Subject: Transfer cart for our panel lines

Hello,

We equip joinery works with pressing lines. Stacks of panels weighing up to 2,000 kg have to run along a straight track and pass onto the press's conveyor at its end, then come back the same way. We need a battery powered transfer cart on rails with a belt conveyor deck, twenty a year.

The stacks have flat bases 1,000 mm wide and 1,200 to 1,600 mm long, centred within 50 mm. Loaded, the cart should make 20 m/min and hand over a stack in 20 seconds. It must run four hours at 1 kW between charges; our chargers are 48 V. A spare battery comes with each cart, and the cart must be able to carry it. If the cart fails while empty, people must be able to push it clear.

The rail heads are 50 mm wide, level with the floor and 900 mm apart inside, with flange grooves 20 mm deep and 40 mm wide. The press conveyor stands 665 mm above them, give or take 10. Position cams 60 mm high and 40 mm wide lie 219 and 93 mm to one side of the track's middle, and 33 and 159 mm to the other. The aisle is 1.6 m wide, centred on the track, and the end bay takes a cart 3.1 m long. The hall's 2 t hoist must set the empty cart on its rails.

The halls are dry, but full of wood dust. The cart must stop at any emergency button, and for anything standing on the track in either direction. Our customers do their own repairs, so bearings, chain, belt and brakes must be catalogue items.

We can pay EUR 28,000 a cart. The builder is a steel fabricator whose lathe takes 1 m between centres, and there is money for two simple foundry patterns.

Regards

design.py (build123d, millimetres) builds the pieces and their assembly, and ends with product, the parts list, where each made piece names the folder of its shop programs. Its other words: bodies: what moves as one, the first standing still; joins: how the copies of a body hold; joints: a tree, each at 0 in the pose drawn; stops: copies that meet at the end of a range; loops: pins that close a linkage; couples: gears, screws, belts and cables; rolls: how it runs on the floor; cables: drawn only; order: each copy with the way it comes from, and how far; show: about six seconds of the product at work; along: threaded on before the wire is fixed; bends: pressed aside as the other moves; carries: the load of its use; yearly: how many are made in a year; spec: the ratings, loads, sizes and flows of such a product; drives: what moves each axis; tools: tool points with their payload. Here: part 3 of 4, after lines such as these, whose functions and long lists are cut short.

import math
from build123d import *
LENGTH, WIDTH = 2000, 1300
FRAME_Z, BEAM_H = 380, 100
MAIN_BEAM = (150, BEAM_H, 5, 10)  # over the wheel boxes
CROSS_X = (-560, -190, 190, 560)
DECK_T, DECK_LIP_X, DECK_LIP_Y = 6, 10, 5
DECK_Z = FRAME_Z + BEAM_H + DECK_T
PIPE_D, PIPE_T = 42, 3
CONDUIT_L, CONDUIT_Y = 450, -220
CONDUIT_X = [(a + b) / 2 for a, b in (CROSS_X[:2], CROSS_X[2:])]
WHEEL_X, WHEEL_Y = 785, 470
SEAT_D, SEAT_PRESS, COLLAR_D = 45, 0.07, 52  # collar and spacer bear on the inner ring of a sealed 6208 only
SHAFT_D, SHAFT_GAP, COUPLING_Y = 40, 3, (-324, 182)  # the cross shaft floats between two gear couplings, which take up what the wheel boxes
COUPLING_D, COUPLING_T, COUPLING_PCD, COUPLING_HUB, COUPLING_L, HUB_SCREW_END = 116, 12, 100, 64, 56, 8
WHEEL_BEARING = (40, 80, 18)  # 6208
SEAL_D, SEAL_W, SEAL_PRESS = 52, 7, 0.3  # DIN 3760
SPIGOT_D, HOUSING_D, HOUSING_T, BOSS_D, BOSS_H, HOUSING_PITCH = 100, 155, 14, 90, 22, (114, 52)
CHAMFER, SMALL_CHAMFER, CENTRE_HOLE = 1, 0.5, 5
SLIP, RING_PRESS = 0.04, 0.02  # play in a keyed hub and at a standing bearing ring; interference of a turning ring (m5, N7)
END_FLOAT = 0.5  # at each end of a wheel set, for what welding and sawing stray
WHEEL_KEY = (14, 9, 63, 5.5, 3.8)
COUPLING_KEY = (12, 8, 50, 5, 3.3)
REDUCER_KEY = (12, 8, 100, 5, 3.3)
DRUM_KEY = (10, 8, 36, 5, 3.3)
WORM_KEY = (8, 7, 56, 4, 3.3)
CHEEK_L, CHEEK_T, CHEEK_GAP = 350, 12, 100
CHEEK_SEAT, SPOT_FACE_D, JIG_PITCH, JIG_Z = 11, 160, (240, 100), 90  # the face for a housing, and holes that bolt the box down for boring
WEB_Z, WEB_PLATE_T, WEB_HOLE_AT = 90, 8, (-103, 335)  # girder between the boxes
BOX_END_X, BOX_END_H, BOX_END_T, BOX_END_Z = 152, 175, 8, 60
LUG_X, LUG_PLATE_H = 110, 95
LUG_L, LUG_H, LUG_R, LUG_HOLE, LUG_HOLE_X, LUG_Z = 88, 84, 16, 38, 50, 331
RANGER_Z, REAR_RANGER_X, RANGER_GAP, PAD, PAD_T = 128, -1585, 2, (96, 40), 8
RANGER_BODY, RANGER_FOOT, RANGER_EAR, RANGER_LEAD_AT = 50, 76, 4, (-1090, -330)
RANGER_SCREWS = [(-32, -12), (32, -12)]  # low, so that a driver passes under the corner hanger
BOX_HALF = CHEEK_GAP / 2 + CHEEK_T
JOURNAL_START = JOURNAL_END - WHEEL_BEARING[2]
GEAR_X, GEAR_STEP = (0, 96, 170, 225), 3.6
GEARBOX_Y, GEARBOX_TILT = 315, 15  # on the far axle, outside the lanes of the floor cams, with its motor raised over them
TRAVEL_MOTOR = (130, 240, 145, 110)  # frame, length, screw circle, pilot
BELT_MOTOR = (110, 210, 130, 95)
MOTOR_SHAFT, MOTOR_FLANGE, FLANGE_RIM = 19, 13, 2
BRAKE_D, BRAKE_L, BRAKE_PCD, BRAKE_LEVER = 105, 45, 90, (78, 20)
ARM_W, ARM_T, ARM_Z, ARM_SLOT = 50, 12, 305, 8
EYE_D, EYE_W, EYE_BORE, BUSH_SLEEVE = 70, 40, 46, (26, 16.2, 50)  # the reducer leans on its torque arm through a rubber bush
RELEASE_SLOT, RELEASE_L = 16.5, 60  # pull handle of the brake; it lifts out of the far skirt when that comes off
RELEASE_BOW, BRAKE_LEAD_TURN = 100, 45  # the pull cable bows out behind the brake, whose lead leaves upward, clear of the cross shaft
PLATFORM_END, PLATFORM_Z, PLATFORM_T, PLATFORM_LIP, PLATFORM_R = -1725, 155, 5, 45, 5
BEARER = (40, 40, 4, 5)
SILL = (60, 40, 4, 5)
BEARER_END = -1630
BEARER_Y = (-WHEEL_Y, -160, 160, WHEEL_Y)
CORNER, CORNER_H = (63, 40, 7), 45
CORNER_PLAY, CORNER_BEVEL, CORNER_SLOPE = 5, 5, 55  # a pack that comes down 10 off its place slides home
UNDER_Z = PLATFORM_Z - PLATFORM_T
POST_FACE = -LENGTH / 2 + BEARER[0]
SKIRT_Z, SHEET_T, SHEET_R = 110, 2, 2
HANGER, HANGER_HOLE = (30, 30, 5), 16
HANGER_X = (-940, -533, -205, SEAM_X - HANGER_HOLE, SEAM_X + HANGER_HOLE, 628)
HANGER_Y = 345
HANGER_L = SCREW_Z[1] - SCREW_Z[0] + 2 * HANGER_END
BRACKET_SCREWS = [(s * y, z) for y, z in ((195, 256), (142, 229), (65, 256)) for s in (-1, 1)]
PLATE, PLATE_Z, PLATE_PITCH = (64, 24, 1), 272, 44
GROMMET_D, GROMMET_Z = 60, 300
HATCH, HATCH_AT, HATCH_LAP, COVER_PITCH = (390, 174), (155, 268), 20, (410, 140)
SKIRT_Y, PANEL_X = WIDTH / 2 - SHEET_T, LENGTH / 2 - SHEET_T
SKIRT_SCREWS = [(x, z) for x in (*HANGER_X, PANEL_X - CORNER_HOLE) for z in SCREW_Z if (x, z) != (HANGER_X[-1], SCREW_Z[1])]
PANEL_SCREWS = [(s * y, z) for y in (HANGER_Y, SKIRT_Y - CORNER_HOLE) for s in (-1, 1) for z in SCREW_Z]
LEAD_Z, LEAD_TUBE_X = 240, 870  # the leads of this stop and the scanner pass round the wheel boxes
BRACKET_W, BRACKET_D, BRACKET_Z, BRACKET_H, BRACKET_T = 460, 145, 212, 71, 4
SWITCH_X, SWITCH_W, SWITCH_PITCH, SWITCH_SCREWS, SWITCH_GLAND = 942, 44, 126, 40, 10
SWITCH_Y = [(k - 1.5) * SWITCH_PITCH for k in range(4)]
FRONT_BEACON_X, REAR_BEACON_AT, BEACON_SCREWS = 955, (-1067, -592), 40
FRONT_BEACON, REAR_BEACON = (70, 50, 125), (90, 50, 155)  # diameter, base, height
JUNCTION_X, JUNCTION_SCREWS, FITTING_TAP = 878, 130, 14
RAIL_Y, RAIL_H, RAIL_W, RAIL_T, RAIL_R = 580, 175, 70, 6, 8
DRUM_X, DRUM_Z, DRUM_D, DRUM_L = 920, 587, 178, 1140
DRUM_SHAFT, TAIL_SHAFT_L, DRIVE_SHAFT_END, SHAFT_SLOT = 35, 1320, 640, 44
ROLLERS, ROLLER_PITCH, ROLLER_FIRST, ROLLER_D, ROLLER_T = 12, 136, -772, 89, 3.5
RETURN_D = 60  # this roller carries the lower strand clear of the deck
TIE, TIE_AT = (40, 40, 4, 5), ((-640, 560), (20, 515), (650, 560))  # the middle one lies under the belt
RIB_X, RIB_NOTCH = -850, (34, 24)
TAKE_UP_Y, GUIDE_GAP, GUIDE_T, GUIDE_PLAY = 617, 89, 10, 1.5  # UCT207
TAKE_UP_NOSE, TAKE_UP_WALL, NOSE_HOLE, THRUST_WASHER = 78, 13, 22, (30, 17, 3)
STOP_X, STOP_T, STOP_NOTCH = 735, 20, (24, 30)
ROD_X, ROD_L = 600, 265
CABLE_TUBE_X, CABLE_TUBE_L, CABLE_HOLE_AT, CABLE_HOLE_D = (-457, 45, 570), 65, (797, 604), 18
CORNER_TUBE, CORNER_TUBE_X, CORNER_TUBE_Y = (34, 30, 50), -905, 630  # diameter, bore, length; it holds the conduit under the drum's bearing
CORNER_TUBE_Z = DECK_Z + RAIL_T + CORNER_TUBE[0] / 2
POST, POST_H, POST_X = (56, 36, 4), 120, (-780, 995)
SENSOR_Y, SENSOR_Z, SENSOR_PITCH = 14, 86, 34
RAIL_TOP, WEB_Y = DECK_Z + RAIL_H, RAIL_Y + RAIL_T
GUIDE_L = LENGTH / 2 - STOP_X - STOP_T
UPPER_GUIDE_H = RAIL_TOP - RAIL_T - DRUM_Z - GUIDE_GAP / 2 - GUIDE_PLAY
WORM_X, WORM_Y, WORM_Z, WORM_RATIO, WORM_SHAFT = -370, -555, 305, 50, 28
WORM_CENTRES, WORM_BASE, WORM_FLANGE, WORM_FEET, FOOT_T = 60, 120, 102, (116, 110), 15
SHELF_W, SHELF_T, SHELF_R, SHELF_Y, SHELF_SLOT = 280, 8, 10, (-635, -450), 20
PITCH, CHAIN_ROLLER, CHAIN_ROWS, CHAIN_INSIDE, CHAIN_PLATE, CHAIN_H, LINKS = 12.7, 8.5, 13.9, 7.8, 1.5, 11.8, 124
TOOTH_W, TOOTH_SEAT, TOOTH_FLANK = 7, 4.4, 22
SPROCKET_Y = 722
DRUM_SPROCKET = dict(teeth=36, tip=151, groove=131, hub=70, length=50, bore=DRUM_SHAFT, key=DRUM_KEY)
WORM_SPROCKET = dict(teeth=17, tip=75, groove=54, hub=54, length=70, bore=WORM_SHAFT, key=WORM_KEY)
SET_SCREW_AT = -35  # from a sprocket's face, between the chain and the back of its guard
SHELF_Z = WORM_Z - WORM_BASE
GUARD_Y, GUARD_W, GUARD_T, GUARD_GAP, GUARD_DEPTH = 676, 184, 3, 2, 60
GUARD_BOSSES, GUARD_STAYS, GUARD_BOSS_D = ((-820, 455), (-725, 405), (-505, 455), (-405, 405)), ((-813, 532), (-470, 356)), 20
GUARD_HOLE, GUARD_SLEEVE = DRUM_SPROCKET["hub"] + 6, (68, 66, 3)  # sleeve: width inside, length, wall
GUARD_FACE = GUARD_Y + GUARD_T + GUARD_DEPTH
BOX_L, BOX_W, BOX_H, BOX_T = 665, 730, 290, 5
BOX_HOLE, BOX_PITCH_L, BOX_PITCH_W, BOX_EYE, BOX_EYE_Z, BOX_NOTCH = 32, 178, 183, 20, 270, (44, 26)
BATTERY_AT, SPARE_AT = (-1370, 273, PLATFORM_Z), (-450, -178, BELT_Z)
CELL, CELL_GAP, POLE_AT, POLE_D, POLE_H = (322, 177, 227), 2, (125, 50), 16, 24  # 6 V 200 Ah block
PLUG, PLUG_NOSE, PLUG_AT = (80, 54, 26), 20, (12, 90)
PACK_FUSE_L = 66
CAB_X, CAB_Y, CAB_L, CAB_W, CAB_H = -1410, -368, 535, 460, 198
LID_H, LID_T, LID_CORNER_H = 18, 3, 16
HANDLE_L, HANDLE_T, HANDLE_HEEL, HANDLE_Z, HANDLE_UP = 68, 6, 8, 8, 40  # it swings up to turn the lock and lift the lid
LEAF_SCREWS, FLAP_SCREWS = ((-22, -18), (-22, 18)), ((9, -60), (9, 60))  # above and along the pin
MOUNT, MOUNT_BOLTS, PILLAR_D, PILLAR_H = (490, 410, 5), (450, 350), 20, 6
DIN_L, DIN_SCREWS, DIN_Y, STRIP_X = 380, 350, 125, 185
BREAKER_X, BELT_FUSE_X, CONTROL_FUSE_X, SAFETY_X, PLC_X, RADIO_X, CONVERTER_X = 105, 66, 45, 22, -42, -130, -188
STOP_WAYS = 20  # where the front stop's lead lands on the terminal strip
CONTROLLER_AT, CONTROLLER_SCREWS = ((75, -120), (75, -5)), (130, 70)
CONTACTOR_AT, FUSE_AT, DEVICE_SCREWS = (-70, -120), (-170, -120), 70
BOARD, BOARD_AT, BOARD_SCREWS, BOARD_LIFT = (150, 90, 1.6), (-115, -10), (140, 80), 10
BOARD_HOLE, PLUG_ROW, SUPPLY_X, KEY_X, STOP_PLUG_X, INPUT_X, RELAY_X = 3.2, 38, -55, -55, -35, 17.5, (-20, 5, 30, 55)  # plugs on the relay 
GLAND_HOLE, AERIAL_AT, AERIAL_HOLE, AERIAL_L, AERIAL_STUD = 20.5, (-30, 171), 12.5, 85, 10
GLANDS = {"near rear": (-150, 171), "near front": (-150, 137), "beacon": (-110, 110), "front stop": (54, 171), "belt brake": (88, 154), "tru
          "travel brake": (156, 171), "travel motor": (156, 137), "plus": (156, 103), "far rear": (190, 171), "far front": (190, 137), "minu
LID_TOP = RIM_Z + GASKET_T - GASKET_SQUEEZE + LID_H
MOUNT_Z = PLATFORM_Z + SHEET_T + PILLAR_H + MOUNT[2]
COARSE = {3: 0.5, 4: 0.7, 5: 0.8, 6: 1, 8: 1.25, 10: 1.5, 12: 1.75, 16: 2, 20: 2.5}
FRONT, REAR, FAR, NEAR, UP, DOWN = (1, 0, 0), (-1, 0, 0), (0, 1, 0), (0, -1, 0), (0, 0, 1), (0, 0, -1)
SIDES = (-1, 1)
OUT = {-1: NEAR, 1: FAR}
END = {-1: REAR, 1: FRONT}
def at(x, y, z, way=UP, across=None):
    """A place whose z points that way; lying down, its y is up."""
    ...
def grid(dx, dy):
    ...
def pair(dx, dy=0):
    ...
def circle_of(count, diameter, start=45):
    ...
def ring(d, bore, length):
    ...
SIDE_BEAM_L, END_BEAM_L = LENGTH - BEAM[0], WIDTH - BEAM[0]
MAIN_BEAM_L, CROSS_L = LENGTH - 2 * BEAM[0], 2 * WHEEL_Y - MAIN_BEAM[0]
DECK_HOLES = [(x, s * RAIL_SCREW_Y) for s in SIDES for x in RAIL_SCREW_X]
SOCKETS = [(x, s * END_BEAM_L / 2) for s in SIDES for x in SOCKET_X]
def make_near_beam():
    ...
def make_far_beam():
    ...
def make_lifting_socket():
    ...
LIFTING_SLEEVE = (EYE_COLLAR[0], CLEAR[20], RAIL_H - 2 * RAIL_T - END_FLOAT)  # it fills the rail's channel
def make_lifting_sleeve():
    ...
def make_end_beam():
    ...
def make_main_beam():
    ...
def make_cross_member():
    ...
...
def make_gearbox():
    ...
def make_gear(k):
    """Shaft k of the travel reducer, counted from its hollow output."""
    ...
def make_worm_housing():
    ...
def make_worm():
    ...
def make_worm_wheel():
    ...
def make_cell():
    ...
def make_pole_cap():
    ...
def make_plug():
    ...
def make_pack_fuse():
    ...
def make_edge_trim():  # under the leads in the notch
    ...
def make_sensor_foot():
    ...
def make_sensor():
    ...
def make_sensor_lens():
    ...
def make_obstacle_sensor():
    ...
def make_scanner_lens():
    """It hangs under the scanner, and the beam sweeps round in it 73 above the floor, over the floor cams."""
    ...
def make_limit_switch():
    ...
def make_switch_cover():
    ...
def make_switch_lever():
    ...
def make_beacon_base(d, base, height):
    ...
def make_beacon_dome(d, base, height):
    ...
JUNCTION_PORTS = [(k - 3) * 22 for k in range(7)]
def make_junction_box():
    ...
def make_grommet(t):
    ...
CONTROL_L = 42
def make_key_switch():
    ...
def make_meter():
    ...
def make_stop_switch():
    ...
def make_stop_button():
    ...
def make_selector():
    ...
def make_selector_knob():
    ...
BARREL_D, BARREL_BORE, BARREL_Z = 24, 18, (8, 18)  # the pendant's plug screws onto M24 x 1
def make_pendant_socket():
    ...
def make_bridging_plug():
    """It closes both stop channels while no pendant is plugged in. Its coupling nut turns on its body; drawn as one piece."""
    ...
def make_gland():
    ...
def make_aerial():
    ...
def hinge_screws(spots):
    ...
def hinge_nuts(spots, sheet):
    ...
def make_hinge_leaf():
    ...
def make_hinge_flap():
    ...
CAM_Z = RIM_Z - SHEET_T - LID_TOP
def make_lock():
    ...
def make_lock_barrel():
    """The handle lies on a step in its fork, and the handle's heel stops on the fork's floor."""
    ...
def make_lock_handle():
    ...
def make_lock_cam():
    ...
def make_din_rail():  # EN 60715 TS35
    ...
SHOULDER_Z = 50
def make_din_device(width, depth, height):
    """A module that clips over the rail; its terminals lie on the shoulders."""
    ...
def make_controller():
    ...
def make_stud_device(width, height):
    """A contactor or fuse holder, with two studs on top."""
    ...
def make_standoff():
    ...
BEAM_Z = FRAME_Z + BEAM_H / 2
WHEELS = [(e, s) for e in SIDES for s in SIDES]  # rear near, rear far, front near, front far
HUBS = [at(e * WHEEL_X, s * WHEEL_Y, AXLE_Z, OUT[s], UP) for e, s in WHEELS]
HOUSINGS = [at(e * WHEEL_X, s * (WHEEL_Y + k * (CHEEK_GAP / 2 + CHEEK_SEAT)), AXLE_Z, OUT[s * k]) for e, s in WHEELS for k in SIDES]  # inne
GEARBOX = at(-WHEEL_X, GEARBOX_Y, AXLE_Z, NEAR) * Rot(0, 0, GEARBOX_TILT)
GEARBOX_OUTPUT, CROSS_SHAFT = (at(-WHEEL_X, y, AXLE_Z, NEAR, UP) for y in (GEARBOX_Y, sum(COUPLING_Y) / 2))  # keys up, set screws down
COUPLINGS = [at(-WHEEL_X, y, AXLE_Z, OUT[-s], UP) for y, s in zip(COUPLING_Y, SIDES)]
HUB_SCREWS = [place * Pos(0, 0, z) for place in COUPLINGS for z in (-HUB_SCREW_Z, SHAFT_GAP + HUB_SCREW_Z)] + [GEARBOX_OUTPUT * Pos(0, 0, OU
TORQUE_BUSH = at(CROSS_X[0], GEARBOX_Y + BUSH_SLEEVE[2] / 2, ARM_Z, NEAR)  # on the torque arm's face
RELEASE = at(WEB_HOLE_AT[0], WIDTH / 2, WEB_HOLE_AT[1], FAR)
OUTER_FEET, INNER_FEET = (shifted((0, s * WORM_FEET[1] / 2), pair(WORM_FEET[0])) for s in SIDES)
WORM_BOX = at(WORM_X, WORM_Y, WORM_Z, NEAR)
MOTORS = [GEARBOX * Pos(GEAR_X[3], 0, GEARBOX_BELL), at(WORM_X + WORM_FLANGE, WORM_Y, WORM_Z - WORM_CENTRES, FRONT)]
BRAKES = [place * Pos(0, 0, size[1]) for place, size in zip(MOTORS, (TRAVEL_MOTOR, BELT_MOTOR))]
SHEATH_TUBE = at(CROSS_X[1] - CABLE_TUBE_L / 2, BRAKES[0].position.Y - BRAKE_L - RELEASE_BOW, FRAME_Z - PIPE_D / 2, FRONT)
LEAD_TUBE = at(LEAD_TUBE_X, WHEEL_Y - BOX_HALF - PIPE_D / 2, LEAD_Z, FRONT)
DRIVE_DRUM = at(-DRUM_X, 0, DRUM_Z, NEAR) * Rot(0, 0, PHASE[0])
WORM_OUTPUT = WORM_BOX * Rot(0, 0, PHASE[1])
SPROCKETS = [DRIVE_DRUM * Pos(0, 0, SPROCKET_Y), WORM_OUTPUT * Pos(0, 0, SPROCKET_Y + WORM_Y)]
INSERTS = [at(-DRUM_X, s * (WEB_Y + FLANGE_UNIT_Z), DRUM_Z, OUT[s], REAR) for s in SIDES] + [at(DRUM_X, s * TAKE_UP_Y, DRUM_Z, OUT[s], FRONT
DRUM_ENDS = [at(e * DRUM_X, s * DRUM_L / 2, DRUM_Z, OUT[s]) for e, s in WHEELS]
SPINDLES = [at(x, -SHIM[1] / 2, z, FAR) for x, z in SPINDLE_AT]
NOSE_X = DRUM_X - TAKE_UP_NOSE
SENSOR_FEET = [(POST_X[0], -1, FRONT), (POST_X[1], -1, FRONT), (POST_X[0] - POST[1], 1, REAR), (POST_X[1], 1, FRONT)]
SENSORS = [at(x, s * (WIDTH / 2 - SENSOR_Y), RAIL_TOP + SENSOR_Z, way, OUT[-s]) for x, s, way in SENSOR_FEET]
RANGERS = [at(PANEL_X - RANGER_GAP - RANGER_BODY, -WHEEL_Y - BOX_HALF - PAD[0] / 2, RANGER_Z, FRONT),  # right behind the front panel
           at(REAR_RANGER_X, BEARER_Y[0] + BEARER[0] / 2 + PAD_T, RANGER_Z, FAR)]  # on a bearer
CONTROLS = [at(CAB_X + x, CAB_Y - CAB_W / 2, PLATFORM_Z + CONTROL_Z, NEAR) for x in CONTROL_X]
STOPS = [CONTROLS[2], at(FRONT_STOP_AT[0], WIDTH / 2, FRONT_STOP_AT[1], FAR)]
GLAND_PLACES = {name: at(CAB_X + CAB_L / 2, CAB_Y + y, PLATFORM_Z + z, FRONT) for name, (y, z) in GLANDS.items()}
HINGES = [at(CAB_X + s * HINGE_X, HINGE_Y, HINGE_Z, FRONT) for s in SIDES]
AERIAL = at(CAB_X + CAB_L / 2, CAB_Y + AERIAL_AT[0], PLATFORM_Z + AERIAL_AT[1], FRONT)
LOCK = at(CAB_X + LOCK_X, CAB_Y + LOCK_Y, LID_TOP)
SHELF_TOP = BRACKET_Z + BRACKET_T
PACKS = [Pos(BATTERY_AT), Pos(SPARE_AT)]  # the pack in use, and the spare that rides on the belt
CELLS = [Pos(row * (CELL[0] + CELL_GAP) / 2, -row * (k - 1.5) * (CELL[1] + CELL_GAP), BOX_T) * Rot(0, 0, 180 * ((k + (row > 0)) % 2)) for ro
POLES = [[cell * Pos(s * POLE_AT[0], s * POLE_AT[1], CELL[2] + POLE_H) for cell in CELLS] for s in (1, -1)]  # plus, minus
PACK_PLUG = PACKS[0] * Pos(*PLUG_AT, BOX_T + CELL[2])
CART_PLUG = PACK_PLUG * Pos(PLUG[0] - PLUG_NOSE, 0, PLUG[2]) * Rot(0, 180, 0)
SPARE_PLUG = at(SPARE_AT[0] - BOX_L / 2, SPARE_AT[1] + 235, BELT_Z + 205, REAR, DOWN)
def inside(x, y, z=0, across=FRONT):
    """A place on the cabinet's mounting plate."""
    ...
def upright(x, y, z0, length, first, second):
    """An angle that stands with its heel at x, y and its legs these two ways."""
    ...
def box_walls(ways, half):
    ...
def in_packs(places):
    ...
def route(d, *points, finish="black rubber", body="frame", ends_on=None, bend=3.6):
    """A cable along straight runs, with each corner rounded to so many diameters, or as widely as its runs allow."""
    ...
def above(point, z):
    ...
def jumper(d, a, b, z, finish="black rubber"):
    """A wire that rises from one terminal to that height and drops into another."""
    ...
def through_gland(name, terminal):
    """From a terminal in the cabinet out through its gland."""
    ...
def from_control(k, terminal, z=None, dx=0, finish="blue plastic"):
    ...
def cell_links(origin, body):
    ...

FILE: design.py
def cable_list():
    RED, BLUE = "red plastic", "blue plastic"
    pack, spare, cell_top = Vector(BATTERY_AT), Vector(SPARE_AT), BOX_T + CELL[2]
    ends = [pole.position - Vector(0, 0, POLE_H - 7) for pole in (POLES[0][0], POLES[1][-1])]

    def strip(y, side=1):
        return inside(STRIP_X + side * 12, y, SHOULDER_Z)

    def module(x, dx, side):
        return inside(x + dx, DIN_Y + side * 34, SHOULDER_Z)

    def stud(k, i, j):
        return inside(CONTROLLER_AT[k][0] + i * 40, CONTROLLER_AT[k][1] + j * 28, SHOULDER_Z)

    def board(x, side):
        return inside(BOARD_AT[0] + x, BOARD_AT[1] + side * PLUG_ROW, BOARD_LIFT + BOARD[2])

    def fuse(side):
        return inside(FUSE_AT[0] + side * 17, FUSE_AT[1], SHOULDER_Z)

    def from_pole(side, pole):
        start = PACK_FUSE_L if side < 0 else POLE_D / 2
        return [pole + Vector(side * start, 0, 0), pole + Vector(side * (start + 50), 0, 0), pole + Vector(side * (start + 90), 60, 34)]

    def contactor(side):
        return inside(CONTACTOR_AT[0] + side * 17, CONTACTOR_AT[1], 80)

    cables = cell_links(BATTERY_AT, "frame") + cell_links(SPARE_AT, "load")
    # Battery to plug, and plug to breaker through the notch of the box
    plug = pack + Vector(*PLUG_AT, cell_top + 5 + PLUG[2] / 2)
    for s, end, name in zip(SIDES, ends, ("plus", "minus")):
        lead = plug + Vector(0, s * 12, 0)
        cables.append(route(10, *from_pole(s, pack + end), lead + Vector(-245 - s * 25, -170, 28), lead + Vector(-245 - s * 25, 0, 22), lead + Vector(-110, 0, 0), lead - Vector(PLUG[0] / 2, 0, 0)))
        lead += Vector(PLUG[0] - PLUG_NOSE, 0, 0)
        gland, x, y = GLAND_PLACES[name].position, pack.X + s * 9, pack.Y - BOX_W / 2 - 9
        cables.append(route(10, *through_gland(name, module(BREAKER_X, s * 13, 1)), gland + Vector(68 - s * 6, 0, 0), (gland.X + 68 - s * 6, y + s * 2, gland.Z + s * 6), (x, y, gland.Z + s * 6),
                            (x, y, pack.Z + BOX_H + 10), (x, y + 130, pack.Z + BOX_H - 8), (x + 190, y + 260, pack.Z + BOX_H - 14), lead + Vector(170 + s * 14, 0, 22), lead + Vector(90, 0, 0), lead + Vector(PLUG[0] / 2, 0, 0)))
        # The spare pack's plug hangs over its rear wall
        lead = (SPARE_PLUG * Pos(-PLUG[0] / 2, s * 12, PLUG[2] / 2)).position
        cables.append(route(10, *from_pole(s, spare + end), lead + Vector(150, -150, 36), lead + Vector(110, 0, 72), lead + Vector(0, 0, 80), lead, body="load", ends_on="spare plug"))
    # Power in the cabinet
    top = MOUNT_Z + 125
    cables += [jumper(8, module(BREAKER_X, -13, -1), contactor(1), top + 30, RED), jumper(6, contactor(-1), fuse(1), top, RED), jumper(6, fuse(-1), stud(1, -1, -1), top + 10, RED),
               jumper(6, contactor(-1), module(BELT_FUSE_X, 0, -1), top + 20, RED), jumper(6, module(BELT_FUSE_X, 0, 1), stud(0, -1, -1), top, RED),
               jumper(8, module(BREAKER_X, 13, -1), stud(1, -1, 1), top - 35), jumper(8, stud(1, -1, 1), stud(0, -1, 1), top - 20),
               jumper(6, module(BREAKER_X, -13, -1), module(CONTROL_FUSE_X, 0, -1), top - 20, RED), jumper(4, module(BREAKER_X, 13, -1), module(CONVERTER_X, 10, 1), top + 20)]
    # The control supply: from its fuse through the key switch to the converter
    cables += [from_control(0, module(CONTROL_FUSE_X, 0, 1), top + 45, 8, RED), from_control(0, module(CONVERTER_X, -10, 1), top + 10, -8, RED)]
    # 24 V and signals in the cabinet
    cables += [jumper(5, a, b, top - 10 + 8 * (k % 5), BLUE) for k, (a, b) in enumerate([
        (module(CONVERTER_X, -12, -1), board(SUPPLY_X, -1)), (module(CONVERTER_X, 0, -1), module(PLC_X, -40, 1)), (module(CONVERTER_X, 12, -1), strip(0, -1)),
        (module(RADIO_X, 0, 1), module(PLC_X, -20, 1)), (module(PLC_X, 30, 1), strip(60, -1)), (module(PLC_X, -40, -1), board(INPUT_X, 1)),
        (module(PLC_X, 20, -1), inside(*CONTROLLER_AT[0], SHOULDER_Z)), (module(PLC_X, 35, -1), inside(*CONTROLLER_AT[1], SHOULDER_Z)),
        (board(RELAY_X[0], -1), inside(CONTACTOR_AT[0], CONTACTOR_AT[1] + 14, 70)), *[(board(RELAY_X[k], -1), strip(-20 * k, -1)) for k in (1, 2, 3)]])]
    cables += [from_control(0, board(KEY_X, 1), dx=-3), from_control(1, module(CONVERTER_X, 0, 1), top + 35), from_control(3, module(PLC_X, -15, -1), top + 25), from_control(4, module(PLC_X, 0, -1), top + 35)]
    # The safety relay: its supply, the contactor's mirror contact, its outputs, and its reset from the key
    cables += [jumper(4, module(SAFETY_X, dx, side), end, top - 12 + 6 * k, BLUE) for k, (dx, side, end) in enumerate([
        (-6, 1, module(CONVERTER_X, 0, -1)), (0, -1, inside(CONTACTOR_AT[0], CONTACTOR_AT[1] - 14, 70)), (-6, -1, board(STOP_PLUG_X, 1)),
        *[(6, -1, inside(x + 8, y, SHOULDER_Z)) for x, y in CONTROLLER_AT]])]
    cables.append(from_control(0, module(SAFETY_X, -2, 1), top + 20, 3))
    # The stop chain, two channels in series: safety relay, cabinet stop, terminals of the front stop, pendant socket, radio, and back to the safety relay
    cables += [from_control(2, module(SAFETY_X, 2, 1), top + 27, -5), from_control(2, strip(STOP_WAYS - 6, -1), top + 15, 5), from_control(4, strip(STOP_WAYS + 6, -1), top + 21, 6),
               from_control(4, module(RADIO_X, 12, 1), top + 40, -6), jumper(4, module(RADIO_X, 24, 1), module(SAFETY_X, 6, 1), top - 6, BLUE)]
    coax, stub = module(RADIO_X, 20, -1), (AERIAL * Pos(0, 0, -AERIAL_STUD)).position
    cables.append(route(5, coax, above(coax, stub.Z), stub - Vector(60, 0, 0), stub))
    # Through the rear panel and the conduits to the motors, the brakes and the front
    tube_z = FRAME_Z - PIPE_D / 2

    def inward(name, terminal, dy, dz):
        return [*through_gland(name, terminal), (-LENGTH / 2 - 25, CONDUIT_Y + dy, GROMMET_Z + dz), (-LENGTH / 2 + 40, CONDUIT_Y + dy, GROMMET_Z + dz)]

    def ducted(dy, dz, k):
        return [(CONDUIT_X[0] - CONDUIT_L / 2 - 60, CONDUIT_Y + dy, tube_z + dz), (CONDUIT_X[k] + CONDUIT_L / 2 + 5, CONDUIT_Y + dy, tube_z + dz)]

    belt_box, belt_coil = (MOTORS[1] * Pos(0, BELT_MOTOR[0] / 2 + 28, BELT_MOTOR[1] - 45)).position, (BRAKES[1] * Pos(0, BRAKE_D / 2, 34)).position
    box, coil = MOTORS[0] * Pos(-30, TRAVEL_MOTOR[0] / 2 + 14, TRAVEL_MOTOR[1] - 45), BRAKES[0] * Rot(0, 0, -BRAKE_LEAD_TURN) * Pos(-BRAKE_D / 2, 0, 34)
    cables += [route(12, *inward("travel motor", stud(1, 1, 0), 12, -10), box * Pos(-120, 0, 0), box),
               route(6, *inward("travel brake", strip(160), 14, 8), coil * Pos(-80, 0, 0), coil),
               route(12, *inward("belt motor", stud(0, 1, 0), -5, -12), *ducted(-7, -6, 0)[:1], (belt_box.X, CONDUIT_Y - 7, tube_z - 6), (belt_box.X, -360, WEB_HOLE_AT[1] - 10), (belt_box.X, -470, WEB_HOLE_AT[1] - 10), belt_box + Vector(0, 30, -14)),
               route(6, *inward("belt brake", strip(88), -16, 4), *ducted(0, 9, 0)[:1], (belt_box.X + 10, CONDUIT_Y, tube_z + 9), (belt_box.X + 10, -360, WEB_HOLE_AT[1] + 8),
                     (belt_box.X + 10, -470, WEB_HOLE_AT[1] + 8), above(belt_coil, WEB_HOLE_AT[1] + 8), belt_coil),
               route(12, *inward("trunk", strip(122), -2, 10), *ducted(7, -6, 1), (660, CONDUIT_Y + 7, tube_z - 6), (760, 0, SHELF_TOP + 14), (JUNCTION_X - 20, 0, SHELF_TOP + 14))]
    ports = [Vector(JUNCTION_X, y, SHELF_TOP + 40) for y in JUNCTION_PORTS]
    cables += [jumper(6, (SWITCH_X, y, BRACKET_Z + SWITCH_GLAND), ports[k], SHELF_TOP + 75) for y, k in zip(SWITCH_Y, (1, 2, 4, 5))]
    cables.append(route(5, (FRONT_BEACON_X - FRONT_BEACON[0] / 2, 0, SHELF_TOP + 45), (JUNCTION_X + 32, 0, SHELF_TOP + 75), above(ports[3], SHELF_TOP + 75), ports[3]))
    front, rear = (RANGERS[0] * Pos(0, PAD[1] / 2, RANGER_BODY / 2)).position, (RANGERS[1] * Pos(0, 0, RANGER_BODY)).position

    def round_box(side):
        """Inward between the front panel and a wheel box, under its lug."""
        return [(front.X, side * y, LEAD_Z) for y in (-front.Y, WHEEL_Y - BOX_HALF - 24)]

    cables += [route(6, front, *round_box(-1), (JUNCTION_X, -HANGER_Y, SHELF_TOP + 90), above(ports[0], SHELF_TOP + 90), ports[0]),
               route(6, *through_gland("scanner", strip(GLANDS["scanner"][0]))[:-1], (*RANGER_LEAD_AT, GLAND_PLACES["scanner"].position.Z), (*RANGER_LEAD_AT, RANGER_Z - 8), (rear.X, RANGER_LEAD_AT[1], RANGER_Z), rear)]
    button, corner = (STOPS[1] * Pos(0, 0, -CONTROL_L)).position, round_box(1)
    cables.append(route(6, *inward("front stop", strip(STOP_WAYS), 8, 19), *ducted(9, 6, 1), (660, CONDUIT_Y + 9, tube_z + 6), LEAD_TUBE * Pos(0, 0, -40), *corner[::-1], (button.X, corner[0][1], button.Z), button))
    # The pull cable of the travel brake: its wire from the lever, and its sheath out through the far web to the handle
    lever, stop, guide = BRAKES[0] * Pos(0, *BRAKE_LEVER), BRAKES[0] * Pos(0, BRAKE_LEVER[0], BRAKE_L), (RELEASE * Pos(0, 0, -RELEASE_L)).position
    bow, held = stop * Pos(0, 0, RELEASE_BOW), [SHEATH_TUBE * Pos(0, 0, z) for z in (-CABLE_TUBE_L, CABLE_TUBE_L + RELEASE_BOW)]
    cables += [route(2, lever, stop, finish="steel"), route(7, stop, bow, *held, (guide.X, GEARBOX_Y, guide.Z), guide, bend=14)]
    beacon = Vector(REAR_BEACON_AT[0], REAR_BEACON_AT[1] + REAR_BEACON[0] / 2, PLATFORM_Z + 22)
    gland = GLAND_PLACES["beacon"].position
    cables.append(route(6, *through_gland("beacon", strip(-110)), (beacon.X, gland.Y, gland.Z), (beacon.X, gland.Y, beacon.Z), beacon))
    # Sensor conduits: up the rear corners, and along the rails
    for k, name in enumerate(("near rear", "near front", "far rear", "far front")):
        s, gland = SENSOR_FEET[k][1], GLAND_PLACES[name].position
        foot = (SENSORS[k] * Pos(20, 0, 19)).position - Vector(0, 0, 25)
        x, riser, y, low = -LENGTH / 2 - 22, s * (WIDTH / 2 - 12 - 14 * (k % 2)), s * (WEB_Y + 12), DECK_Z + RAIL_T + 15
        path = through_gland(name, strip(min(GLANDS[name][0], 140) + 20 * (k % 2)))
        if s < 0:
            path += [(x, gland.Y - 20, gland.Z), (x, riser, gland.Z + 50)]
        else:  # along the platform, under the hatch
            drop, floor = gland.Y + 18 * (k % 2), PLATFORM_Z + 6 + 13 * (k % 2)
            path += [(x + 10, drop, gland.Z), (x + 10, drop, floor), (x + 10, riser, floor)]
        if k % 2 == 0:
            path += [(x, riser, RAIL_TOP + 33), (foot.X - 110, s * (WIDTH / 2 + 10), RAIL_TOP + 6), (foot.X, s * (WIDTH / 2 + 14), RAIL_TOP + 6), foot]
        else:  # close to the web, behind the lifting sleeves
            hole = Vector(CABLE_HOLE_AT[0], s * CABLE_HOLE_AT[1], RAIL_TOP)
            path += [(x, riser, CORNER_TUBE_Z + 4), (CORNER_TUBE_X + CORNER_TUBE[2] / 2 + 4, riser, CORNER_TUBE_Z), (RIB_X + 20, y, low), (STOP_X - 20, y, low), (hole.X, s * (WEB_Y + 9), low),
                     (hole.X, s * (WEB_Y + 9), DRUM_Z + 15), hole - Vector(0, 0, 18), hole + Vector(0, 0, 72), (hole.X + 110, s * (WIDTH / 2 + 12), RAIL_TOP - 6), (foot.X, s * (WIDTH / 2 + 12), RAIL_TOP + 6), foot]
        cables.append(route(12, *path, bend=3.2))
    return cables


def each(piece, places):
    return [place * piece for place in places]


def on_face(place, points, z=0):
    return [place * Pos(x, y, z) for x, y in points]


if __name__ == "__main__":
    wheel_inner, wheel_outer = make_bearing_rings(*WHEEL_BEARING)
    bearing_seats = [place * Pos(0, 0, HOUSING_SHOULDER - END_FLOAT - WHEEL_BEARING[2]) for place in HOUSINGS]
    seal_seats = [place * Pos(0, 0, BOSS_H - SEAL_W - CHAMFER) for place in HOUSINGS]
    hanger_z, corner_x, corner_y = FRAME_Z - HANGER_L, BOX_L / 2 + CORNER[2] + CORNER_PLAY, BOX_W / 2 + CORNER[2] + CORNER_PLAY
    nut_m22, cabinet = make_nut(22, 27, 4), at(CAB_X, CAB_Y, PLATFORM_Z)
    shelf, under_shelf, thrust_x = at(WORM_X, WORM_Y, SHELF_Z), -SHELF_T - 2, NOSE_X - THRUST_WASHER[2]
    bearer_ends = [at(BEARER_END, y, UNDER_Z - BEARER[1] / 2, FRONT) for y in (*(s * (WIDTH - BEARER[0]) / 2 for s in SIDES), *BEARER_Y)]
    web_faces = [s * (WHEEL_Y - (BOX_HALF + CHEEK_GAP / 2) / 2) + WEB_PLATE_T / 2 for s in SIDES]
    assembly = Compound(children=[
        at(0, 0, DECK_Z - DECK_T) * make_deck(),  # Deck-1
        at(-SIDE_BEAM_L / 2, -END_BEAM_L / 2, BEAM_Z, FRONT) * make_near_beam(),  # Near beam-1
        at(SIDE_BEAM_L / 2, END_BEAM_L / 2, BEAM_Z, REAR) * make_far_beam(),  # Far beam-1
        *each(make_end_beam(), [at(e * SIDE_BEAM_L / 2, -e * END_BEAM_L / 2, BEAM_Z, OUT[e]) for e in SIDES]),  # End beam
        *each(make_lifting_socket(), [at(x, y, FRAME_Z) for x, y in SOCKETS]),  # Lifting socket
        *each(make_lifting_sleeve(), [at(x, y, FRAME_Z, DOWN) for x, y in SOCKETS]),  # Lifting sleeve

        *each(make_eye_bolt(), [at(x, y, FRAME_Z - LIFTING_SLEEVE[2], DOWN) for x, y in SOCKETS]),  # Eye bolt
        *each(make_main_beam(), [at(-MAIN_BEAM_L / 2, s * WHEEL_Y, BEAM_Z, FRONT) for s in SIDES]),  # Main beam
        *each(make_cross_member(), [at(x, -CROSS_L / 2, BEAM_Z, FAR) for x in CROSS_X]),  # Cross member
        *each(make_outrigger(), [at(x, s * (WHEEL_Y + MAIN_BEAM[0] / 2), BEAM_Z, OUT[s]) for s in SIDES for x in CROSS_X]),  # Outrigger
        *each(make_conduit(), [at(x - CONDUIT_L / 2, CONDUIT_Y, FRAME_Z - PIPE_D / 2, FRONT) for x in CONDUIT_X]),  # Conduit
        *each(make_conduit_bush(), [at(x + e * CONDUIT_L / 2, CONDUIT_Y, FRAME_Z - PIPE_D / 2, END[-e]) for x in CONDUIT_X for e in SIDES]),  # Conduit bush
        *each(make_cheek(), [place * Pos(0, 0, -CHEEK_SEAT) for place in HOUSINGS]),  # Cheek
        *each(make_main_web(), [at(0, y, 0, NEAR) for y in web_faces]),  # Main web
        *each(make_sensor_pad(), [place * Pos(0, 0, -PAD_T) for place in RANGERS]),  # Sensor pad
        *each(make_box_end(), [at(e * WHEEL_X + k * BOX_END_X, s * WHEEL_Y, BOX_END_Z, END[k]) for e, s in WHEELS for k in SIDES]),  # Box end
        *each(make_lug_plate(), [at(e * (WHEEL_X + LUG_X), s * WHEEL_Y, FRAME_Z - LUG_PLATE_H, END[e]) for e, s in WHEELS]),  # Lug plate
        *each(make_lifting_lug(), [at(e * (WHEEL_X + LUG_X + CHEEK_T), s * WHEEL_Y + e * CHEEK_T / 2, LUG_Z, OUT[-e]) for e, s in WHEELS]),  # Lifting lug
        TORQUE_BUSH * Pos(0, 0, -ARM_T) * make_torque_arm(),  # Torque arm-1
        at(WORM_X, WORM_Y, SHELF_Z - SHELF_T) * make_reducer_shelf(),  # Reducer shelf-1
        at(WORM_X - SHELF_W / 2, WORM_Y, SHELF_Z, FRONT) * make_shelf_gusset(),  # Shelf gusset-1
        at(WORM_X + SHELF_W / 2 - SHELF_T, WORM_Y, SHELF_Z, FRONT) * make_front_gusset(),  # Front gusset-1
        at(-LENGTH / 2, 0, UNDER_Z) * make_platform(),  # Platform-1
        *each(make_side_bearer(), bearer_ends[:2]),  # Side bearer
        *each(make_bearer(), bearer_ends[2:]),  # Bearer
        *each(make_tube_plug(), bearer_ends),  # Tube plug
        at(POST_FACE - SILL[0] / 2, -SILL_L / 2, UNDER_Z - SILL[1] / 2, FAR) * make_sill(),  # Sill-1
        *each(make_platform_stay(), [at(STAY_L / 2 - PANEL_X, s * (WHEEL_Y + k * CHEEK_GAP / 2), UNDER_Z, OUT[s * k]) for s in SIDES for k in SIDES]),  # Platform stay
        *each(make_corner_post(), [at(POST_FACE - BEARER[0] / 2, s * (WIDTH - BEARER[0]) / 2, UNDER_Z) for s in SIDES]),  # Corner post
        *each(make_battery_corner(), [upright(BATTERY_AT[0] + e * corner_x, BATTERY_AT[1] + s * corner_y, PLATFORM_Z, CORNER_H, END[-e], OUT[-s]) for e, s in WHEELS]),  # Battery corner
        at(-LENGTH / 2, 0, 0, FRONT) * make_rear_panel(),  # Rear panel-1
        at(-LENGTH / 2, *HATCH_AT, REAR) * make_hatch_cover(),  # Hatch cover-1
        *each(make_clinch_nut(5), [at(-PANEL_X, y, z, FRONT) for y, z in COVER_SCREWS]),  # Cover nut
        *each(make_button_screw(5, 8), [at(-LENGTH / 2 - SHEET_T, y, z, REAR) for y, z in COVER_SCREWS]),  # Cover screw
        at(-LENGTH / 2, CONDUIT_Y, GROMMET_Z, FRONT) * make_grommet(SHEET_T),  # Grommet-1
        *each(make_grommet(WEB_PLATE_T), [at(WEB_HOLE_AT[0], y, WEB_HOLE_AT[1], NEAR) for y in web_faces]),  # Web grommet
        *each(make_hanger(), [upright(x - e * HANGER_HOLE, s * SKIRT_Y, hanger_z, HANGER_L, END[e], OUT[-s]) for s in SIDES for x, e in zip(HANGER_X, (1, 1, 1, -1, 1, -1))]
              + [upright(PANEL_X, s * (HANGER_Y - HANGER_HOLE), hanger_z, HANGER_L, OUT[s], REAR) for s in SIDES]),  # Hanger
        *each(make_corner_hanger(), [upright(PANEL_X, s * SKIRT_Y, hanger_z, HANGER_L, OUT[-s], REAR) for s in SIDES]),  # Corner hanger
        at(0, -SKIRT_Y, 0, NEAR) * make_drive_skirt(),  # Drive skirt-1
        at(0, WIDTH / 2, 0, NEAR) * make_far_skirt(),  # Far skirt-1
        RELEASE * make_release_guide(),  # Release guide-1
        RELEASE * make_release_handle(),  # Release handle-1
        RELEASE * Pos(0, 0, -SHEET_T - 8) * make_nut(16, 24, 8),  # Release nut-1
        at(0, -SKIRT_Y, 0, NEAR) * make_front_skirt(),  # Front skirt-1
        at(0, WIDTH / 2, 0, NEAR) * make_far_front_skirt(),  # Far front skirt-1
        at(PANEL_X, 0, 0, FRONT) * make_front_panel(),  # Front panel-1
        *each(make_button_screw(5, 8), [at(x, s * WIDTH / 2, z, OUT[s]) for s in SIDES for x, z in SKIRT_SCREWS] + [at(LENGTH / 2, y, z, FRONT) for y, z in PANEL_SCREWS]),  # Skirt screw
        at(PANEL_X, 0, BRACKET_Z, REAR) * make_switch_bracket(),  # Switch bracket-1
        at(LENGTH / 2, 0, PLATE_Z, FRONT) * make_alarm_plate(),  # Alarm plate-1
        *each(make_button_screw(4, 6), [at(LENGTH / 2, y, z, FRONT) for y, z in BRACKET_SCREWS]),  # Bracket screw
        *each(make_button_screw(4, 8), [at(LENGTH / 2 + PLATE[2], y, z, FRONT) for y, z in PLATE_SCREWS]),  # Plate screw
        *each(make_limit_switch(), [at(SWITCH_X, y, BRACKET_Z) for y in SWITCH_Y]),  # Limit switch
        *each(make_switch_cover(), [at(SWITCH_X, y, BRACKET_Z) for y in SWITCH_Y]),  # Switch cover
        *each(make_switch_lever(), [at(SWITCH_X, y, BRACKET_Z) for y in SWITCH_Y]),  # Switch lever
        at(FRONT_BEACON_X, 0, SHELF_TOP) * make_beacon_base(*FRONT_BEACON),  # Front beacon-1
        at(FRONT_BEACON_X, 0, SHELF_TOP) * make_beacon_dome(*FRONT_BEACON),  # Front beacon dome-1
        at(JUNCTION_X, 0, SHELF_TOP) * make_junction_box(),  # Junction box-1
        at(*REAR_BEACON_AT, PLATFORM_Z) * make_beacon_base(*REAR_BEACON),  # Rear beacon-1
        at(*REAR_BEACON_AT, PLATFORM_Z) * make_beacon_dome(*REAR_BEACON),  # Rear beacon dome-1
        *each(make_cap_screw(5, 12), [at(x, y, SHELF_TOP) for x, y in SWITCH_HOLES]),  # Switch screw
        *each(make_cap_screw(5, 16), [at(x, y, BRACKET_Z, DOWN) for x, y in UNDER_HOLES] + [at(x, y, UNDER_Z, DOWN) for x, y in REAR_BEACON_HOLES]),  # Fitting screw
        *each(make_obstacle_sensor(), RANGERS),  # Obstacle sensor
        *each(make_scanner_lens(), RANGERS),  # Scanner lens
        *each(make_cap_screw(4, 10), [spot for place in RANGERS for spot in on_face(place, RANGER_SCREWS, RANGER_EAR)]),  # Obstacle sensor screw
        *each(make_wheel(), HUBS),  # Wheel
        HUBS[0] * make_drive_axle(),  # Drive axle-1
        HUBS[1] * make_reducer_axle(),  # Reducer axle-1
        *each(make_front_axle(), HUBS[2:]),  # Front axle
        *each(make_key(SEAT_D, WHEEL_KEY), HUBS),  # Wheel key
        *each(make_wheel_spacer(), [hub * Pos(0, 0, -JOURNAL_START) for hub in HUBS]),  # Wheel spacer
        *each(make_bearing_housing(), HOUSINGS),  # Bearing housing
        *each(wheel_inner, bearing_seats),  # Wheel bearing inner
        *each(wheel_outer, bearing_seats),  # Wheel bearing outer
        *each(make_seal(SHAFT_D - SLIP), [seal_seats[k] for k in (0, 2)]),  # Shaft seal
        *each(make_seal(0), [seal_seats[k] for k in (1, 3, 4, 5, 6, 7)]),  # End cap
        *each(make_bolt(10, 25), [spot for place in HOUSINGS for spot in on_face(place, HOUSING_HOLES, HOUSING_T)]),  # Housing bolt
        CROSS_SHAFT * make_cross_shaft(),  # Cross shaft-1
        GEARBOX_OUTPUT * make_key(SHAFT_D, REDUCER_KEY),  # Reducer key-1
        *each(make_coupling_flange(), COUPLINGS),  # Coupling flange
        *each(make_coupling(), [place * Pos(0, 0, SHAFT_GAP) for place in COUPLINGS]),  # Coupling
        *each(make_coupling_sleeve(), COUPLINGS),  # Coupling sleeve
        *each(make_cap_screw(6, 20), [spot for place in COUPLINGS for spot in on_face(place, COUPLING_HOLES, COUPLING_T)]),  # Coupling screw
        *each(make_key(SHAFT_D, COUPLING_KEY), [place * Pos(0, 0, z) for place in COUPLINGS for z in (-COUPLING_L / 2, SHAFT_GAP + COUPLING_L / 2)]),  # Coupling key
        *each(make_set_screw(10), [place * at(-(SHAFT_D - SLIP) / 2 - 10, 0, 0, REAR) for place in HUB_SCREWS]),  # Hub screw
        GEARBOX * make_gearbox(),  # Travel reducer-1
        GEARBOX_OUTPUT * make_gear(0),  # Reducer output-1
        GEARBOX * Pos(GEAR_X[1], 0) * make_gear(1),  # Reducer third shaft-1
        GEARBOX * Pos(GEAR_X[2], 0) * make_gear(2),  # Reducer second shaft-1
        GEARBOX * Pos(GEAR_X[3], 0) * make_gear(3),  # Reducer input-1
        TORQUE_BUSH * Pos(0, 0, (BUSH_SLEEVE[2] - EYE_W) / 2) * ring(EYE_BORE + SEAL_PRESS, BUSH_SLEEVE[0], EYE_W),  # Torque bush-1
        TORQUE_BUSH * ring(*BUSH_SLEEVE),  # Bush sleeve-1
        TORQUE_BUSH * Pos(0, 0, BUSH_SLEEVE[2]) * make_bolt(16, 90),  # Torque arm bolt-1
        TORQUE_BUSH * at(0, 0, -ARM_T, DOWN) * ring(*THRUST_WASHER),  # Torque arm washer-1
        TORQUE_BUSH * at(0, 0, -ARM_T - THRUST_WASHER[2], DOWN) * make_lock_nut(16),  # Torque arm nut-1
        MOTORS[0] * make_motor(*TRAVEL_MOTOR),  # Travel motor-1
        MOTORS[0] * make_rotor(*TRAVEL_MOTOR[:2]),  # Travel rotor-1
        MOTORS[1] * make_motor(*BELT_MOTOR),  # Belt motor-1
        MOTORS[1] * make_rotor(*BELT_MOTOR[:2]),  # Belt rotor-1
        *each(make_cap_screw(8, 25), [spot for place, size in zip(MOTORS, (TRAVEL_MOTOR, BELT_MOTOR)) for spot in on_face(place, circle_of(4, size[2]), MOTOR_FLANGE)]),  # Motor screw
        *each(make_brake(), BRAKES),  # Brake
        *each(make_brake_disc(), BRAKES),  # Brake disc
        *each(make_cap_screw(5, 55), [spot for place in BRAKES for spot in on_face(place, circle_of(3, BRAKE_PCD, 30), BRAKE_L)]),  # Brake screw
        WORM_BOX * make_worm_housing(),  # Worm reducer-1
        MOTORS[1] * Pos(0, 0, -WORM_FLANGE) * make_worm(),  # Worm-1
        WORM_OUTPUT * make_worm_wheel(),  # Worm wheel-1
        *each(make_cap_screw(10, 40), on_face(shelf, OUTER_FEET, FOOT_T)),  # Foot bolt
        *each(ring(20, 10.5, 2), on_face(shelf, OUTER_FEET + INNER_FEET, under_shelf)),  # Foot washer
        *each(make_lock_nut(10), [shelf * at(x, y, under_shelf, DOWN) for x, y in OUTER_FEET]),  # Foot nut
        shelf * Pos(0, WORM_FEET[1] / 2, FOOT_T) * make_foot_bar(),  # Foot bar-1
        *each(make_bolt(10, 35), [shelf * at(x, y, under_shelf, DOWN) for x, y in INNER_FEET]),  # Foot bar bolt
        SPROCKETS[0] * make_drum_sprocket(),  # Drum sprocket-1
        SPROCKETS[1] * make_worm_sprocket(),  # Worm sprocket-1
        SPROCKETS[0] * Pos(0, 0, -DRUM_SPROCKET["length"] / 2) * make_key(DRUM_SHAFT, DRUM_KEY),  # Drum key-1
        SPROCKETS[1] * Pos(0, 0, -WORM_SPROCKET["length"] / 2) * make_key(WORM_SHAFT, WORM_KEY),  # Worm key-1
        *each(make_set_screw(10), [place * at(size["bore"] / 2 + 13, 0, SET_SCREW_AT, FRONT) for place, size in zip(SPROCKETS, (DRUM_SPROCKET, WORM_SPROCKET))]),  # Key screw
        at(0, (CHAIN_ROWS + TOOTH_W) / 2 - SPROCKET_Y, 0, NEAR) * make_chain(),  # Chain-1
        *each(make_guard_boss(), [at(x, -WIDTH / 2, z, NEAR) for x, z in GUARD_BOSSES]),  # Guard boss
        at(0, -GUARD_Y, 0, NEAR) * make_guard_back(),  # Guard back-1
        at(0, GUARD_SLEEVE[1] - GUARD_Y, 0, NEAR) * make_guard_sleeve(),  # Guard sleeve-1
        *each(make_guard_stay(), [at(x, -GUARD_Y - GUARD_T, z, NEAR) for x, z in GUARD_STAYS]),  # Guard stay
        at(0, -GUARD_Y, 0, NEAR) * make_guard_rim(),  # Guard rim-1
        at(0, -GUARD_FACE, 0, NEAR) * make_guard_cover(),  # Guard cover-1
        *each(make_bolt(8, 16), [at(x, -y, z, NEAR) for y, spots in ((GUARD_Y + GUARD_T, GUARD_BOSSES), (GUARD_FACE + SHEET_T, GUARD_STAYS)) for x, z in spots]),  # Guard bolt
        at(0, -RAIL_Y, DECK_Z, NEAR) * make_near_rail(),  # Near rail-1
        at(0, RAIL_Y, DECK_Z, FAR) * make_far_rail(),  # Far rail-1
        *each(make_rail_tie(), [at(x, -TIE_L / 2, z, FAR) for x, z in TIE_AT]),  # Rail tie
        *each(make_cap_screw(10, 16), [at(x, y, DECK_Z + RAIL_T) for x, y in DECK_HOLES]),  # Rail screw
        *each(make_lower_guide(), [at((LENGTH - GUIDE_L) / 2, s * TAKE_UP_Y + GUIDE_T / 2, DECK_Z + RAIL_T, NEAR) for s in SIDES]),  # Lower guide
        *each(make_upper_guide(), [at((LENGTH - GUIDE_L) / 2, s * TAKE_UP_Y + GUIDE_T / 2, RAIL_TOP - RAIL_T - UPPER_GUIDE_H, NEAR) for s in SIDES]),  # Upper guide
        *each(make_stop_plate(), [at(STOP_X + STOP_T * (s < 0), s * TAKE_UP_Y, DRUM_Z, END[s]) for s in SIDES]),  # Stop plate
        *each(make_rail_rib(), [at(RIB_X - s * RAIL_T / 2, s * TAKE_UP_Y, DRUM_Z, END[s]) for s in SIDES]),  # Rail rib
        *each(make_cable_tube(), [at(x - CABLE_TUBE_L / 2, s * (WEB_Y + PIPE_D / 2), DECK_Z + RAIL_T + PIPE_D / 2, FRONT) for s in SIDES for x in CABLE_TUBE_X] + [SHEATH_TUBE, LEAD_TUBE]),  # Cable tube
        *each(make_corner_tube(), [at(CORNER_TUBE_X - CORNER_TUBE[2] / 2, s * CORNER_TUBE_Y, CORNER_TUBE_Z, FRONT) for s in SIDES]),  # Corner tube
        *each(make_rail_bush(), [at(CABLE_HOLE_AT[0], s * CABLE_HOLE_AT[1], RAIL_TOP, DOWN) for s in SIDES]),  # Rail bush
        *each(make_sensor_post(), [at(x, s * WIDTH / 2, RAIL_TOP, UP, OUT[-s]) for x, s, _ in SENSOR_FEET[:3]]),  # Sensor post
        at(POST_X[1], WIDTH / 2, RAIL_TOP + POST_H, DOWN, NEAR) * make_left_sensor_post(),  # Left sensor post-1
        *each(make_sensor_foot(), SENSORS),  # Sensor foot
        *each(make_sensor(), SENSORS),  # Load sensor
        *each(make_sensor_lens(), SENSORS),  # Sensor lens
        *each(make_cap_screw(4, 6), [spot for place in SENSORS for spot in on_face(place, pair(0, SENSOR_PITCH), 2)]),  # Sensor screw
        *each(make_drum_shell(), [at(e * DRUM_X, 0, DRUM_Z, FAR) for e in SIDES]),  # Drum shell
        *each(make_drum_disc(), DRUM_ENDS),  # Drum disc
        *each(make_locking_ring(), DRUM_ENDS),  # Locking ring
        DRIVE_DRUM * make_drive_drum_shaft(),  # Drive drum shaft-1
        at(DRUM_X, 0, DRUM_Z, NEAR) * make_tail_drum_shaft(),  # Tail drum shaft-1
        *each(make_flange_unit(), INSERTS[:2]),  # Flange unit
        *each(make_insert(), INSERTS[:2]),  # Flange insert
        *each(make_take_up_unit(), INSERTS[2:]),  # Take-up unit
        *each(make_insert(), INSERTS[2:]),  # Take-up insert
        *each(make_set_screw(8), [place * at((DRUM_SHAFT - SLIP) / 2 + 8, 0, INSERT_SCREW_Z, FRONT) for place in INSERTS]),  # Insert screw
        *each(make_bolt(12, 40), [at(x, s * RAIL_Y, z, OUT[-s]) for s in SIDES for x, z in FLANGE_BOLTS]),  # Flange bolt
        *each(make_lock_nut(12), [at(x, s * (WEB_Y + FLANGE_UNIT_T), z, OUT[s]) for s in SIDES for x, z in FLANGE_BOLTS]),  # Flange nut
        *each(make_rod(), [at(ROD_X, s * TAKE_UP_Y, DRUM_Z, REAR) for s in SIDES]),  # Take-up screw
        *each(make_nose_bush(), [at(NOSE_X, s * TAKE_UP_Y, DRUM_Z, FRONT) for s in SIDES]),  # Nose bush
        *each(ring(*THRUST_WASHER), [at(NOSE_X, s * TAKE_UP_Y, DRUM_Z, REAR) for s in SIDES]),  # Thrust washer
        *each(make_nut(16, 24, 14.8), [at(thrust_x, s * TAKE_UP_Y, DRUM_Z, REAR) for s in SIDES]),  # Thrust nut
        *each(make_nut(16, 24, 8), [at(x, s * TAKE_UP_Y, DRUM_Z, way) for s in SIDES for x, way in ((thrust_x - 14.8, REAR), (NOSE_X + NOSE_BUSH[2], FRONT))]),  # Thin nut
        at(0, 0, DRUM_Z, NEAR) * make_belt(),  # Belt-1
        *each(make_roller_tube(ROLLER_D), SPINDLES[:-1]),  # Roller tube
        *each(make_roller_spindle(), SPINDLES[:-1]),  # Roller spindle
        SPINDLES[-1] * make_roller_tube(RETURN_D),  # Return roller-1
        SPINDLES[-1] * make_roller_spindle(),  # Return spindle-1
        *each(make_spindle_shim(), [place * Pos(0, 0, SPINDLE_END) for place in SPINDLES]),  # Spindle shim
        *each(make_bolt(10, 20), [at(x, s * WEB_Y, z, OUT[s]) for x, z in SPINDLE_AT for s in SIDES]),  # Spindle bolt
        *each(make_battery_floor(), PACKS),  # Battery floor
        *each(make_battery_side(), in_packs(box_walls((NEAR, FAR), BOX_W / 2))),  # Battery side
        *each(make_battery_end(), in_packs(box_walls((REAR, FRONT), BOX_L / 2))),  # Battery end
        *each(make_cell(), in_packs(CELLS)),  # Cell
        *each(make_pole_cap(), in_packs(POLES[0])),  # Plus cap
        *each(make_pole_cap(), in_packs(POLES[1])),  # Minus cap
        *each(make_pack_fuse(), in_packs([POLES[0][0] * Pos(0, 0, -POLE_H)])),  # Pack fuse
        *each(make_edge_trim(), in_packs([Pos(0, (BOX_T - BOX_W) / 2, BOX_H - BOX_NOTCH[1])])),  # Edge trim
        *each(make_plug(), [PACK_PLUG, SPARE_PLUG, CART_PLUG]),  # Battery plug
        cabinet * make_cabinet_shell(),  # Cabinet shell-1
        cabinet * at(-CAB_L / 2, 0, 0, FRONT) * make_cabinet_wall(),  # Cabinet wall-1
        cabinet * at(CAB_L / 2 - SHEET_T, 0, 0, FRONT) * make_gland_wall(),  # Gland wall-1
        cabinet * Pos(0, 0, WALL_H) * make_cabinet_rim(),  # Cabinet rim-1
        cabinet * Pos(0, 0, CAB_H) * make_lid_gasket(),  # Lid gasket-1
        at(CAB_X, CAB_Y, LID_TOP, DOWN) * make_lid(),  # Lid-1
        *each(make_lid_corner(), on_face(at(CAB_X, CAB_Y, LID_TOP - LID_H), grid(CAB_L - LID_BEND, CAB_W - LID_BEND))),  # Lid corner
        *each(make_hinge_leaf(), HINGES),  # Hinge leaf
        *each(make_hinge_flap(), HINGES),  # Hinge flap
        *each(make_button_screw(4, 10), [hinge * spot for spots in (LEAF_SCREWS, FLAP_SCREWS) for hinge in HINGES for spot in hinge_screws(spots)]),  # Hinge screw
        *each(make_clinch_nut(4), [hinge * spot for spots, sheet in ((LEAF_SCREWS, SHEET_T), (FLAP_SCREWS, LID_T)) for hinge in HINGES for spot in hinge_nuts(spots, sheet)]),  # Hinge nut
        LOCK * make_lock(),  # Lock-1
        LOCK * make_lock_barrel(),  # Lock barrel-1
        LOCK * Pos(0, 0, HANDLE_Z) * make_lock_handle(),  # Lock handle-1
        LOCK * make_lock_cam(),  # Lock cam-1
        LOCK * at(0, 0, CAM_Z - 3, DOWN) * ring(15, 5.3, 1.2),  # Cam washer-1
        LOCK * at(0, 0, CAM_Z - 4.2, DOWN) * make_cap_screw(5, 12),  # Cam screw-1
        CONTROLS[0] * make_key_switch(),  # Key switch-1
        CONTROLS[1] * make_meter(),  # Battery meter-1
        *each(make_stop_switch(), STOPS),  # Stop switch
        *each(make_stop_button(), STOPS),  # Stop button
        CONTROLS[3] * make_selector(),  # Selector switch-1
        CONTROLS[3] * make_selector_knob(),  # Selector knob-1
        CONTROLS[4] * make_pendant_socket(),  # Pendant socket-1
        CONTROLS[4] * make_bridging_plug(),  # Bridging plug-1

        *each(nut_m22, [place * Pos(0, 0, -SHEET_T - 4) for place in (CONTROLS[0], *CONTROLS[2:])] + [LOCK * Pos(0, 0, -LID_T - 4), STOPS[1] * Pos(0, 0, -SHEET_T - 4)]),  # Panel nut
        CONTROLS[1] * Pos(0, 0, -SHEET_T - 8) * ring(62, 52, 8),  # Meter ring-1
        *each(make_gland(), [*GLAND_PLACES.values(), at(*RANGER_LEAD_AT, PLATFORM_Z)]),  # Gland
        *each(make_nut(20, 24, 5), [place * Pos(0, 0, -SHEET_T - 5) for place in GLAND_PLACES.values()] + [at(*RANGER_LEAD_AT, UNDER_Z - 5)]),  # Gland nut
        AERIAL * make_aerial(),  # Aerial-1
        AERIAL * Pos(0, 0, -SHEET_T - 4) * make_nut(12, 17, 4),  # Aerial nut-1
        *each(make_plate_pillar(), on_face(cabinet, grid(*MOUNT_BOLTS), SHEET_T)),  # Plate pillar
        inside(0, 0, -MOUNT[2]) * make_mounting_plate(),  # Mounting plate-1
        *each(make_bolt(8, 30), on_face(inside(0, 0), grid(*MOUNT_BOLTS))),  # Cabinet bolt
        *each(make_lock_nut(8), [at(x, y, UNDER_Z, DOWN) for x, y in CABINET_BOLTS]),  # Cabinet nut
        *each(make_din_rail(), [inside(*spot, 0, way) for spot, way in DIN_AT]),  # DIN rail
        *each(make_cap_screw(5, 6), on_face(inside(0, 0), DIN_HOLES, 1)),  # DIN rail screw
        inside(BREAKER_X, DIN_Y) * make_din_device(54, 88, 78),  # Breaker-1
        inside(CONTROL_FUSE_X, DIN_Y) * make_din_device(18, 80, 66),  # Control fuse-1
        inside(BELT_FUSE_X, DIN_Y) * make_din_device(18, 80, 66),  # Belt fuse-1
        inside(SAFETY_X, DIN_Y) * make_din_device(22.5, 100, 100),  # Safety relay-1
        inside(PLC_X, DIN_Y) * make_din_device(100, 90, 80),  # PLC-1
        inside(RADIO_X, DIN_Y) * make_din_device(70, 90, 66),  # Radio receiver-1
        inside(CONVERTER_X, DIN_Y) * make_din_device(40, 100, 100),  # Converter-1
        inside(STRIP_X, 0, 0, FAR) * make_din_device(334, 46, SHOULDER_Z),  # Terminal strip-1
        *each(make_controller(), [inside(*spot) for spot in CONTROLLER_AT]),  # Motor controller
        inside(*CONTACTOR_AT) * make_stud_device(44, 80),  # Contactor-1
        inside(*FUSE_AT) * make_stud_device(34, SHOULDER_Z),  # Fuse holder-1
        *each(make_cap_screw(5, 10), on_face(inside(0, 0), CONTROLLER_HOLES + DEVICE_HOLES, 5)),  # Device screw
        *each(make_standoff(), on_face(inside(0, 0), BOARD_HOLES)),  # Standoff
        inside(*BOARD_AT, BOARD_LIFT) * make_relay_board(),  # Relay board-1
        *each(make_cap_screw(3, 6), on_face(inside(0, 0), BOARD_HOLES, BOARD_LIFT + BOARD[2])),  # Board screw
    ])


# What the pieces are

def n(name, *numbers):
    """The copies of a piece with these numbers."""
    return [f"{name}-{k}" for k in numbers]


def first(name, count, start=1):
    return n(name, *range(start, start + count))


def made(material, finish, *names):
    return {name: {"folder": name.lower().replace(" ", "_"), "material": material, "finish": finish} for name in names}


def bought(name, finish, grams, material="steel", **more):
    return {"bought": name, "finish": finish, "material": material, "grams": grams, **more}


def thread(d, start, way, length, male=False, pitch=None):
    return {"male": male, "d": d, "pitch": pitch or COARSE[d], "from": list(start), "to": list(Vector(start) + Vector(way) * length)}


def taps(d, points, z, way, length):
    return [thread(d, (x, y, z), way, length) for x, y in points]


def panel_thread(d, length, pitch=1.5):
    return [thread(d, (0, 0, 0), DOWN, length, True, pitch)]


def ring_thread(d, length, pitch=1.5):
    return [thread(d, (0, 0, 0), UP, length, False, pitch)]


def barrel_thread(male):
    return [thread(BARREL_D, (0, 0, BARREL_Z[0]), UP, BARREL_Z[1] - BARREL_Z[0], male, 1)]


def hub_thread(z):
    return [thread(8, (-COUPLING_HUB / 2, 0, z), FRONT, (COUPLING_HUB - SHAFT_D) / 2)]


def joined(kind, copies, *others):
    """Joins each of the copies to each of the others."""
    return [[a, b, kind] for a in copies for b in others]
